Hi, I'd like us to do a pair of hair scissors for people who cut hair at home and for barbers who want a decent cheap second pair. Plan on 50,000 pairs a year. They'll sell at around €25, so a pair can't cost us more than about €7 to make. They should be blue, and stay blue through wet hair, oil and a daily wipe with disinfectant.

Shut, they have to go in a 185 mm pouch, and I don't want more than 60 g in the hand all day. One stroke should cut at least 50 mm, right up to the points. Empty, they should close with no more than 2 N at the thumb. Some people will squeeze the handles with 40 N on a thick lock, and nothing may stay bent. They must open to at least 90 degrees for cleaning. The ring finger and thumb work them, and the little finger should help to keep them steady. Allow for ring fingers up to 16 mm across and thumb tips up to 19 by 15 mm, with something kind to the skin. Bigger hands should be able to gain some room without buying another pair. Owners must be able to reset the tightness with an ordinary small screwdriver, and it has to stay where they put it.

We're a general metal goods works: casting, pressing, welding, machining, forging, heat treatment, plastics moulding, grinding and polishing. Our grinders do flat and straight-swept faces, not hollow ones. Fasteners, bearings, rubber goods, plating and coatings come from the usual suppliers.

**Design reasoning**

**Where the length goes**

A pair of scissors is two levers, so I start with the forces. I take 20 N at the thumb as a normal cut and the brief's 40 N as the worst. With the rings about 71.6 mm behind the pivot, 20 N gives 20 × 71.6 / 20 = 72 N on hair 20 mm ahead of it, and 21 N at the points with a 68 mm blade. I could spend the whole 185 mm pouch and make the blade 87 mm long, but the points would then get only 16 N. The brief asks for 50 mm of cut; an edge that starts 8 mm ahead of the pivot gives 60 mm. I stay at 68 mm.

**One piece from point to ring**

The cheapest half is a sheet blank. Two flat blanks lie side by side, though, so their rings would sit a thickness apart, and could neither press in one plane nor stop against each other without a joggle. A blade with a moulded plastic handle is the other candidate. At 40 N the moment where the shank leaves the pivot area is 40 × 41 = 1,640 N mm. At 40 MPa in the plastic that needs 41 mm³ of section modulus, a bar 6.3 mm square, plus a joint where wet hair collects.

So each half is one steel forging. There are 100,000 a year, enough to carry dies, and the dies give the wedge of the blade, the thicker shank and the ring in one go. The shank is about 3.8 mm wide and 4.7 mm thick at that section. Rounds and a facet leave roughly 7 mm³, so the stress is 1,640 / 7 = 230 MPa.

The steel is 420 stainless at 53 HRC, which yields well above 1,000 MPa. A richer cutlery steel would hold its edge longer, but the €7 decides against it. If all the force lands on the points, 40 N at the ring is 42 N there. Four millimetres back the blade is about 1.6 mm wide. With the bevel taken off, its section modulus is near 0.21 mm³, so it sees 42 × 4 / 0.21 = 800 MPa. Closer to the point the section shrinks faster than the moment: 1 mm back it is near 0.027 mm³, and 42 × 1 / 0.027 = 1,560 MPa is about where this steel yields. The last 2 mm need more steel, then a test.

The shank lies about the plane of the cut, so that both rings are in one plane. Behind the flat bearing area the inner face therefore has to step 1.8 mm past that plane. I make the step a ramp of 4 mm radius, slanted 30 degrees, so that the heel of the other half can swing by. The pair then opens to 157 degrees, where spine meets shank.

**Keeping two edges touching**

Hair wedges the blades apart, so the edges must be pressed together wherever they cross. Flat inner faces would rub over their whole width, with no certainty that the edges touch first. A hollow is the classic answer, but our grinders don't make one. I use a straight face that falls away behind the edge by 2.5 degrees: 0.4 mm at the spine near the heel, where the blade is 9 mm wide.

Along its length each edge also bows toward the other blade, by 0.025 mm at 26 mm from the pivot, 0.07 at 45 and about 0.17 at the tip. The blades spring back as they close. I estimate 12 N between the edges near the pivot and 2 N at the tips. The flat ride round and behind the pivot takes the reaction. The edge itself is 42.5 degrees. Each spine lies 0.2 to 0.4 mm further out than the opposite edge, so the shut blades cover each other's edges.

**A joint that stays where it is set**

A rivet is cheapest but can't be reset by the owner. A ball thrust bearing for a 3 mm shank is about 8 mm wide and 3.5 mm thick, more than the whole 3.3 mm half, and it costs money. I choose an M3 screw through the finger half into a tapped thumb half, with a stock nylon washer under the head. The next size up, M4, brings an 8 mm washer, and in a half 10 mm wide its recess leaves less than 1 mm of steel each side.

The finger half turns on a plain 3.16 mm shank in a 3.2 mm hole. The washer and the rim of the head sink into a 6.1 mm recess with its floor 2 mm above the cut; the dome stands 0.6 mm proud. The head has a 0.9 mm slot for a 0.8 mm screwdriver.

The worst load is hair at the heel of the edge, 8 mm from the pivot: 40 × 71.6 / 8 + 40 = 398 N on the screw. It acts about 1.5 mm from the start of the thread, where the root is about 2.4 mm: 398 × 1.5 / 1.36 = 440 MPa. The screw is the same 420 steel at 50 HRC.

The finger half also drags the screw round. At 0.15 friction that is 183 × 0.15 × 1.58 = 43 N mm with the hair at 20 mm, and 94 N mm at 8 mm. Liquid threadlocker would hold once and then be broken by the first adjustment. A nylon plug pressed into the side of the screw, with the thumb half's thread biting 0.27 mm into it, holds again after each setting. I expect at least 80 N mm from it. The same squeeze presses the screw into the thumb half's thread, at a radius of about 1.3 mm, and friction there holds another 398 × 0.15 × 1.3 = 78 N mm. Together that is 158 against 94. Oil or wear in the thread can lessen that grip, so a full squeeze on hair at the very heel may still shift the setting.

**Fingers, and the end of the stroke**

The finger ring is round with a 20.2 mm bore; the thumb ring is oval, 19.2 by 24 mm. Both have 2.6 mm of wall. A rest for the little finger is forged on behind the finger ring, so it cannot work loose.

Bare steel is hard on the skin, and a dipped coating can't come off for a bigger hand. I use loose TPE inserts that grip both faces of the ring and can be pinched out, which gains 2 mm.

The steel rings meet and end the stroke, so a hard squeeze on shut scissors goes from ring to ring. A rubber bumper would be quieter, but it is one more piece and it wears. A flat about 0.3 mm deep on the thumb ring is ground until the points just cross.

**From bar to finished pair**

Forging wants one parting plane, 6 degrees of draft and round edges. The dies leave 1 mm on the inner face and 0.4 mm on the blade's facet, and form the spine and shank facets to size. Milling, drilling and tapping come while the steel is soft; ride, relief and set are ground after hardening, so the quench can't undo them.

For the blue, 20 µm of paint on hole and shank would take 0.08 mm out of a 0.04 mm clearance. A vapour-deposited film of 1 to 2 µm takes under 0.01 mm, so the polished steel goes to an outside coater. The film must go on cooler than the steel was tempered, or the blades soften. The inserts are injection moulded. The washer and plug are bought.

Two coated halves are matched, and their edges and stop ground. The finger half goes on the thumb half, wide open so that the bowed edges don't fight, then the washer. The plug is pressed into the screw, the screw driven, the joint oiled and the tension set. After a trial cut the inserts are pinched in.

**Against the brief**

- Pouch, 185 mm: met, 166 mm shut.
- Mass, 60 g: met, about 45 g.
- Cut of 50 mm: met on the ground edge, 60 mm. I estimate that 0.01 mm of creep in the washer moves first contact out to 14 mm from the pivot, which still leaves 54 mm until the screw is reset. That is little to spare on a guess: the creep has to be measured, and a harder washer fitted if it would take the cut below 50 mm.
- Cutting to the points: to be tested. The tips cross by about 0.4 mm, which is coarse for fine work; it comes from covering the edges. This stays open: if the points cut badly, their edge and spine lines must be redrawn.
- Closing at 2 N: estimated at 0.6 to 1 N, to be tested. The pair won't fall shut under its own weight.
- 40 N squeeze: met by sums in the shank, at 230 MPa, and at the start of the screw's thread, at 440. Not shown at the plug's hole, which weakens the screw: work out the section left, with the hole turned its worst way, then test it. Not met at the points, at 1,560 MPa: hair caught only in the last 2 mm may bend them, so they must be made wider or thicker, and tested.
- Opening of 90 degrees: met, 157.
- Fingers: met. The openings are 18.2 mm and 17.2 by 22 mm, at most 0.3 mm less once pressed in. Without inserts there is 2 mm more.
- Little finger: met by the forged rest; comfort to be tested.
- Resetting with a small screwdriver: met. Staying set: to be tested, with thick hair at the heel. The washer's drag on the head has yet to be added to the 94 N mm; if the screw shifts, the plug must grip harder.
- Blue that survives wet hair, oil and disinfectant: to be tested.
- €7: not costed; forging, grinding and coating must be priced before release. The plain 420 steel, straight relief, stock washer and missing bumper serve it.

One risk in making: 0.4 mm of stock may not clean up everywhere on the blade's facet. That face fits nothing, but polishing won't fill pits and the film won't hide them. Trial forgings must show that it cleans up, or the dies must leave more.

design.py (build123d, millimetres) builds the pieces and their assembly, and ends with product, the parts list, where each made piece names the folder of its shop programs. Its other words: bodies: what moves as one, the first standing still; joins: how the copies of a body hold; joints: a tree, each at 0 in the pose drawn; holds_by: the pair that keeps a setting, or hand, or load; stops: copies that meet at the end of a range; order: each copy with the way it comes from, and how far; show: about six seconds of the product at work; stands: false if it is held, hung or bolted down; yearly: how many are made in a year; spec: the ratings, loads, sizes and flows of such a product.

FILE: design.py
"""Barber scissors, 6.5 inch: two forged halves, a self-locking pivot screw on a nylon washer, two soft ring inserts."""
from math import radians, tan

from build123d import *


# Each half has its origin on the pivot, in the plane of the cut: tip toward -y, spine toward +x, outer face toward +z.
BLADE, THICK, TIP_THICK = 68, 3.3, 1    # pivot to tip; thickness at the pivot and at the tip
HANDLE = 1.8                            # half the thickness of a ring, which lies about the plane of the cut
SHANK_FROM, SHANK_TO = 18, 56           # the outer face falls from THICK to HANDLE along here
DRAFT, ROUND, BORE_ROUND = 6, 1.4, 0.7  # of the forging
INNER_STOCK, FACET_STOCK = 1, 0.4       # forged onto the inner face and the blade's facet
# Forged outlines as corners (x, y, radius), from the ring and back to it. The blade is forged blunt.
BAR = [(-10.9, 60, 0), (-5.5, 28, 120), (-4.1, -35, 300), (-1.7, -69.5, 1.7), (2, -69.5, 1.7), (4.4, -32, 300),
       (6.2, 18.6, 2), (-1, 24.4, 9), (-7.3, 60, 0)]
REST = [(-11.4, 81, 0), (-16.8, 92.8, 14), (-23.9, 98.4, 1.7), (-26.3, 95.7, 1.7), (-19.2, 89.6, 7), (-19.2, 80, 0)]
RING_WALL, NECK_BLEND, REST_BLEND = 2.6, 2.5, 6
# A ring's place, and its bore as half width, half length and end radius
FINGER_RING, FINGER_BORE = Location((-12.5, 70.5), -75), (10.1, 10.1, 10.1)     # round; its x points to the neck
THUMB_RING, THUMB_BORE = Location((-12.2, 71.6), 12), (9.6, 12, 8.5)            # oval, along the shank
# The finger ring ends the cut on a small flat on the thumb ring, which is ground until the tips just cross
STOP = -(FINGER_RING.position.X + FINGER_BORE[0] + RING_WALL)

# Lines in the plane of the cut; edge and spine are a long arc and a short one at the tip.
# The spine lies further out than the edge all along, so that the shut blades cover each other's edges.
EDGE = [(-4.3, -8), (-3.6, -26), (-2.5, -45), (0.3, -70)]
SPINE = [(5.5, 22), (4.2, -20), (2.6, -50), (0, -70)]
HEEL = [(7, 18, 0), (-1.5, 24.8, 9), (-6.5, 49, 30), (-6.1, 55.5, 0)]
TIP = [(-2, -BLADE), (2, -BLADE)]
# Facets: line, height above it, angle at which the steel rises to its left.
BLADE_FACET = (EDGE, 0.5, 24)
CUTTING_EDGE = (EDGE, 0, 45)            # bevel
SPINE_FACE = (SPINE, 0, -85)
SPINE_FACET = (SPINE, 1.9, -50)
HEEL_FACET = (HEEL, 1.4, 38)            # runs on along the shank to the ring
TIP_BEVEL = (TIP, 0, 55)
SHOULDER = 45                           # slope of the forged shoulder from which the blade's facet starts
# The ride is the flat part of the inner face, from the heel of the edge to a slanted ramp under the shank.
STEP, STEP_R, RIDE = Location((-4, 22.5), 30), 4, 26.5
# The set, at each point of EDGE: from its heel on, the edge bows toward the other blade. The blades spring back as they
# close, so the edges press where they cross, with about 12 N in the throat and 2 N at the tips
SET = (0, 0.025, 0.07, 0.18)
# Behind the edge the inner face falls away by RELIEF degrees, so that only edge and ride bear; the wheel runs out past
# the heel of the edge. The face is straight across, as the shop's grinder makes no hollow
RELIEF, RUN_OUT = 2.5, 5.5

# Pivot. The screw sets the tension: it draws the halves together through the washer.
HEAD_D, HEAD_RIM, HEAD_H = 5.8, 0.7, 1.4
SLOT_W, SLOT_DEPTH, SLOT_TURN = 0.9, 0.9, 95    # ISO 1207 width, for an ISO 2380 blade of 0.8
RECESS_D, RECESS_FLOOR = 6.1, 2                 # in the finger half, for head and washer
THREAD, PITCH, COUNTERSINK = 3, 0.5, 3.7        # ISO metric M3, in the thumb half
HOLE, SHANK_D, SHANK_L = 3.2, 3.16, 2.1         # the finger half turns on the plain shank
WASHER_BORE, WASHER_D, WASHER_T = 3.2, 6, 0.5   # DIN 433 for M3, in nylon
SEAT = RECESS_FLOOR + WASHER_T                  # of the head, above the plane of the cut
SCREW_L = SEAT + THICK - 0.15                   # ends just inside the back
BLANK_D = THREAD - 0.65 * PITCH                 # the thread is rolled up from this
NECK_L = SHANK_L + 0.2                          # end of the cone from shank to blank
THREAD_FROM = NECK_L + PITCH
# Thread lock: a nylon plug in the side of the screw stands out to the crests, so the thumb half's thread bites 0.27 into it.
# It holds the screw wherever it is set, and again after a new setting (0.08 N m at least, as DIN 267-28 asks of M3)
PLUG_D, PLUG_L, PLUG_HOLE, DRILL_POINT = 1.6, 1.5, 1.5, 118
PLUG = Pos(Z=-(THREAD_FROM + SCREW_L) / 2) * Rot(Y=90) * Pos(Z=THREAD / 2)

# Ring inserts
INSERT_WALL, INSERT_H, INSERT_DRAFT = 1, 6.2, 2
FLANGE, BEAD_R, LIP_R = 1.5, 1, 0.3             # lap over the ring; the bead's outer radius; its edge toward the ring
GRIP = 0.15                                     # the groove presses so far into the bore and the faces of the ring
GROOVE = HANDLE - GRIP                          # half its width

OPEN, WIDEST = 8, 157.3                         # degrees between the halves as drawn, and when spine meets shank
LEAN = 42


def oval(bore, grow=0):
    """A ring's outline, round or of four arcs, `grow` outside its bore."""
    a, b, end = (r + grow for r in bore)
    with BuildSketch(mode=Mode.PRIVATE) as shape:
        if a == b:
            Circle(a)
        else:
            flank = (a * a + b * b - 2 * b * end) / (2 * (a - end))
            with Locations(Location((a - flank, 0), 180)):
                Circle(flank)
            with Locations((flank - a, 0)):
                Circle(flank, mode=Mode.INTERSECT)
            fillet(shape.vertices(), end)
    return shape.sketch


def curve(points):
    """A line through two points, two tangent arcs through four, or rounded corners (x, y, radius)."""
    with BuildLine(mode=Mode.PRIVATE) as line:
        if len(points) == 2:
            Line(*points)
        elif len(points[0]) == 3:
            FilletPolyline(*[p[:2] for p in points], radius=[p[2] for p in points[1:-1]])
        else:
            arc = ThreePointArc(*points[:3])
            TangentArc(arc @ 1, points[3], tangent=arc % 1)
    return line.wire()


def across(path, at=0, height=0, angle=0):
    """A plane across a path: x runs to the left and rises at `angle` from `height`, y stands square on that slope."""
    square = Plane(path @ at, x_dir=Vector(0, 0, 1).cross(path % at), z_dir=path % at)
    return Plane(square.location * Pos(0, height) * Rot(Z=angle))


def wedge(facet, stock=0, shoulder=0):
    """What a facet takes off the steel: a section swept along its line, and back up a shoulder at its start."""
    points, height, angle = facet
    path = curve(points)
    start = across(path, 0, height + stock, angle)
    with BuildPart(mode=Mode.PRIVATE) as cut:
        with BuildSketch(start) as section:
            Rectangle(5 * THICK, THICK, align=(Align.CENTER, Align.MIN))
        sweep(path=path)
        if shoulder:
            extrude(section.sketch, amount=2 * THICK, dir=start.y_dir * tan(radians(shoulder)) - start.z_dir)
    return cut.part


def bow():
    """Side view of the blade's inner face, on the centre line."""
    with BuildLine(mode=Mode.PRIVATE) as line:
        arc = Spline(*[(y, -drop - x * tan(radians(RELIEF))) for (x, y), drop in zip(EDGE, SET)])
        Line(arc @ 0 - arc % 0 * RUN_OUT, arc @ 0)
    return Wire(line.edges()[::-1])


def under_ride(stock=0, length=RIDE):
    """What lies under the inner face, from the ramp toward the tip."""
    with BuildPart(mode=Mode.PRIVATE) as cut:
        with BuildSketch(Plane(STEP * Plane.YZ.location)) as side:
            with Locations((STEP_R - stock, -stock)):
                Rectangle(length + STEP_R, 2 * STEP_R, align=Align.MAX)
            fillet(side.vertices().sort_by_distance((0, 0))[0], STEP_R)
        extrude(amount=BLADE, both=True)
    return cut.part


def make_forging(ring, bore, rest=None):
    with BuildPart() as forging:
        # Outline: ring, shank with blade, and finger rest, drafted both ways from the parting
        with BuildSketch() as plan:
            add(ring * oval(bore, RING_WALL))
            for corners, blend in [(BAR, NECK_BLEND)] + ([(rest, REST_BLEND)] if rest else []):
                with BuildLine():
                    FilletPolyline(*[c[:2] for c in corners], radius=[c[2] for c in corners], close=True)
                make_face()
                fillet(plan.vertices().sort_by_distance(corners[0][:2])[:2], blend)
            add(ring * oval(bore), mode=Mode.SUBTRACT)
        extrude(amount=THICK + 0.2)
        draft(forging.faces().filter_by(lambda f: abs(f.normal_at().Z) < 0.1), Plane.XY, DRAFT)
        mirror(about=Plane.XY)
        # Side view: thickest at the pivot, falling to the tip and to the ring
        box = forging.part.bounding_box()
        front, back = box.min.Y - 1, box.max.Y + 1
        with BuildSketch(Plane.YZ):
            with BuildLine():
                crown = TangentArc((0, THICK), (front, TIP_THICK), tangent=(-1, 0))
                Line((0, THICK), (SHANK_FROM, THICK))
                Spline((SHANK_FROM, THICK), (SHANK_TO, HANDLE), tangents=[(1, 0), (1, 0)])
                Polyline((SHANK_TO, HANDLE), (back, HANDLE), (back, -HANDLE), (front, -HANDLE), crown @ 1)
            make_face()
        extrude(amount=box.size.X, both=True, mode=Mode.INTERSECT)
        # Round all edges
        walls, flats = forging.faces().group_by(lambda f: abs(f.normal_at().Z) > 0.5)
        fillet([e for f in flats for e in f.outer_wire().edges() if e in walls.edges()], ROUND)
        fillet([e for f in forging.faces().filter_by(Plane.XY) for e in f.inner_wires().edges()], BORE_ROUND)
        # The dies also form the inner face and the wedge of the blade, with stock, and the narrow facets to size
        add(under_ride(INNER_STOCK, 2 * BLADE), mode=Mode.SUBTRACT)
        add(wedge(BLADE_FACET, FACET_STOCK, SHOULDER), mode=Mode.SUBTRACT)
        for facet in (SPINE_FACET, HEEL_FACET):
            add(wedge(facet), mode=Mode.SUBTRACT)
    return forging.part


def make_half(ring, bore, rest=None):
    with BuildPart() as half:
        add(make_forging(ring, bore, rest))
        # Inner face: the flat ride, then the blade's, bowed along it and relieved across it
        add(under_ride(), mode=Mode.SUBTRACT)
        with BuildSketch(Plane.YZ):
            with BuildLine():
                add(arc := bow())
                Polyline(arc @ 0, arc @ 0 - (0, THICK), arc @ 1 - (0, THICK), arc @ 1)
            make_face()
        extrude(amount=3 * THICK, dir=(1, 0, tan(radians(RELIEF))), both=True, mode=Mode.SUBTRACT)
        # Ground faces of the outer side
        for facet in (BLADE_FACET, SPINE_FACE, CUTTING_EDGE, TIP_BEVEL):
            add(wedge(facet), mode=Mode.SUBTRACT)
    return half.part


def make_finger_half():
    with BuildPart() as half:
        add(make_half(FINGER_RING, FINGER_BORE, REST))
        with Locations((0, 0, THICK)):
            CounterBoreHole(HOLE / 2, RECESS_D / 2, THICK - RECESS_FLOOR)
    return half.part


def make_thumb_half():
    with BuildPart() as half:
        add(make_half(THUMB_RING, THUMB_BORE))
        with Locations(Rot(X=180)):
            CounterSinkHole(THREAD / 2, COUNTERSINK / 2, counter_sink_angle=90)
        with Locations((STOP, THUMB_RING.position.Y)):
            Box(RING_WALL, 2 * THUMB_BORE[1], 2 * THICK, align=(Align.MIN, Align.CENTER, Align.CENTER), mode=Mode.SUBTRACT)
    return half.part


def make_pivot_screw():
    with BuildPart() as screw:
        with BuildSketch(Plane.XZ):
            with BuildLine():
                Polyline((0, HEAD_H), (0, -SCREW_L), (THREAD / 2, -SCREW_L), (THREAD / 2, -THREAD_FROM), (BLANK_D / 2, -THREAD_FROM),
                         (BLANK_D / 2, -NECK_L), (SHANK_D / 2, -SHANK_L), (SHANK_D / 2, 0), (HEAD_D / 2, 0), (HEAD_D / 2, HEAD_RIM))
                TangentArc((0, HEAD_H), (HEAD_D / 2, HEAD_RIM), tangent=(1, 0))
            make_face()
        revolve(axis=Axis.Z)
        with Locations((0, 0, HEAD_H)):
            Box(2 * HEAD_D, SLOT_W, 2 * SLOT_DEPTH, mode=Mode.SUBTRACT)
        with Locations(PLUG):
            Hole(PLUG_HOLE / 2, PLUG_L)
            with Locations((0, 0, -PLUG_L)):
                Cone(0, PLUG_HOLE / 2, PLUG_HOLE / 2 / tan(radians(DRILL_POINT / 2)),
                     align=(Align.CENTER, Align.CENTER, Align.MAX), mode=Mode.SUBTRACT)
    return screw.part


def make_locking_plug():
    """As fitted: its end is pressed to the round of the thread."""
    with BuildPart() as plug:
        Cylinder(PLUG_D / 2, PLUG_L, align=(Align.CENTER, Align.CENTER, Align.MAX))
        with Locations(PLUG.inverse()):
            Cylinder(THREAD / 2, 2 * SCREW_L, mode=Mode.INTERSECT)
    return plug.part


def make_washer():
    with BuildPart() as washer:
        with BuildSketch():
            Circle(WASHER_D / 2)
            Circle(WASHER_BORE / 2, mode=Mode.SUBTRACT)
        extrude(amount=WASHER_T)
    return washer.part


def make_insert(bore):
    """A short tube with a bead at each end; its groove has the section of the ring."""
    path, top = oval(bore).wire(), INSERT_H / 2
    mouth, root = INSERT_WALL - top * tan(radians(INSERT_DRAFT)), -GROOVE * tan(radians(DRAFT))
    with BuildPart() as insert:
        with BuildSketch(across(path)):
            with BuildLine():
                FilletPolyline((INSERT_WALL, 0), (mouth, top), (-FLANGE, top), (-FLANGE, GROOVE), (root - GRIP, GROOVE), (-GRIP, 0),
                               radius=[0, BEAD_R + LIP_R, BEAD_R, LIP_R, BORE_ROUND, 0], close=True)
            make_face()
            mirror(about=Plane.XZ)
        sweep(path=path)
    return insert.part


def make_finger_insert():
    return make_insert(FINGER_BORE)


def make_thumb_insert():
    return make_insert(THUMB_BORE)


POSE = Rot(X=90 - LEAN) * Pos(Y=BLADE)
FRONT = POSE * Rot(Z=OPEN / 2)
BACK = POSE * Rot(Y=180) * Rot(Z=OPEN / 2)
HEAD = POSE * Pos(Z=SEAT) * Rot(Z=SLOT_TURN)

if __name__ == "__main__":
    assembly = Compound(children=[
        FRONT * make_finger_half(),  # Finger half-1
        BACK * make_thumb_half(),  # Thumb half-1
        FRONT * Pos(Z=RECESS_FLOOR) * make_washer(),  # Washer-1
        HEAD * make_pivot_screw(),  # Pivot screw, thread lock-1
        HEAD * PLUG * make_locking_plug(),  # Locking plug-1
        FRONT * FINGER_RING * make_finger_insert(),  # Finger insert-1
        BACK * THUMB_RING * make_thumb_insert(),  # Thumb insert-1
    ])

PIVOT, AXIS = POSE.position, Plane(POSE).z_dir
BLUE, DARK_BLUE, BLACK = "#0f87a8 steel", "#0b5f78 steel", "#2e2e32 plastic"
SCREW = "Pivot screw, thread lock"
product = {
    "name": "Barber scissors",
    "yearly": 50000,
    "pieces": {
        "Finger half": {"folder": "finger_half", "material": "stainless steel 420", "finish": BLUE},
        "Thumb half": {"folder": "thumb_half", "material": "stainless steel 420", "finish": BLUE,
                       "threads": [{"male": False, "d": THREAD, "pitch": PITCH, "from": [0, 0, 0], "to": [0, 0, THICK]}]},
        SCREW: {"folder": "pivot_screw", "material": "stainless steel 420", "finish": DARK_BLUE,
                "threads": [{"male": True, "d": THREAD, "pitch": PITCH, "from": [0, 0, -SCREW_L], "to": [0, 0, -THREAD_FROM]}]},
        "Locking plug": {"bought": "nylon thread-locking plug for M3, 1.6 x 1.5", "material": "PA6", "finish": "white plastic", "grams": 0.003},
        "Washer": {"bought": "nylon washer DIN 433 M3, 3.2 x 6 x 0.5", "material": "PA6", "finish": "white plastic", "grams": 0.01},
        "Finger insert": {"folder": "finger_insert", "material": "TPE", "finish": BLACK},
        "Thumb insert": {"folder": "thumb_insert", "material": "TPE", "finish": BLACK},
    },
    # The washer is free to turn with either half, and is counted with the screw
    "bodies": {"finger": ["Finger half-1", "Finger insert-1"],
               "thumb": ["Thumb half-1", "Thumb insert-1", SCREW + "-1", "Locking plug-1", "Washer-1"]},
    "joins": [["Finger insert-1", "Finger half-1", "snap"], ["Thumb insert-1", "Thumb half-1", "snap"],
              ["Locking plug-1", SCREW + "-1", "press"]],
    # The ride and the edges rub as well as the washer, and help to keep an opening
    "joints": [{"name": "open", "type": "hinge", "on": "finger", "moves": "thumb", "at": PIVOT, "axis": -AXIS,
                "range": [-OPEN, WIDEST - OPEN], "holds_by": ["Washer-1", "Finger half-1"]}],
    "stops": [{"joint": "open", "at": at, "between": ["Thumb half-1", "Finger half-1"]} for at in (-OPEN, WIDEST - OPEN)],
    # The halves are really screwed together wide open, and the inserts are pinched to go in
    "order": [{"put": ["Thumb half-1"]},
              {"put": ["Finger half-1"], "from": AXIS, "travel": 15},
              {"put": ["Washer-1"], "from": AXIS, "travel": 10},
              {"group": "screw", "steps": [{"put": [SCREW + "-1"]},
                                           {"put": ["Locking plug-1"], "from": Plane(HEAD * PLUG).z_dir, "travel": 5}]},
              {"put": ["@screw"], "from": AXIS, "travel": 12},
              {"put": ["Finger insert-1", "Thumb insert-1"], "from": AXIS, "travel": 12}],
    "show": [{"move": {"open": 90 - OPEN}, "seconds": 1.2}, {"move": {"open": -OPEN}, "seconds": 1.2},
             *[{"move": {"open": at}, "seconds": 0.5} for at in (35 - OPEN, -OPEN) * 3], {"move": {"open": 0}, "seconds": 0.5}],
    "stands": False,
    "spec": {"grams": 45, "loads": [{"joint": "open", "newtons": 40}]},
}
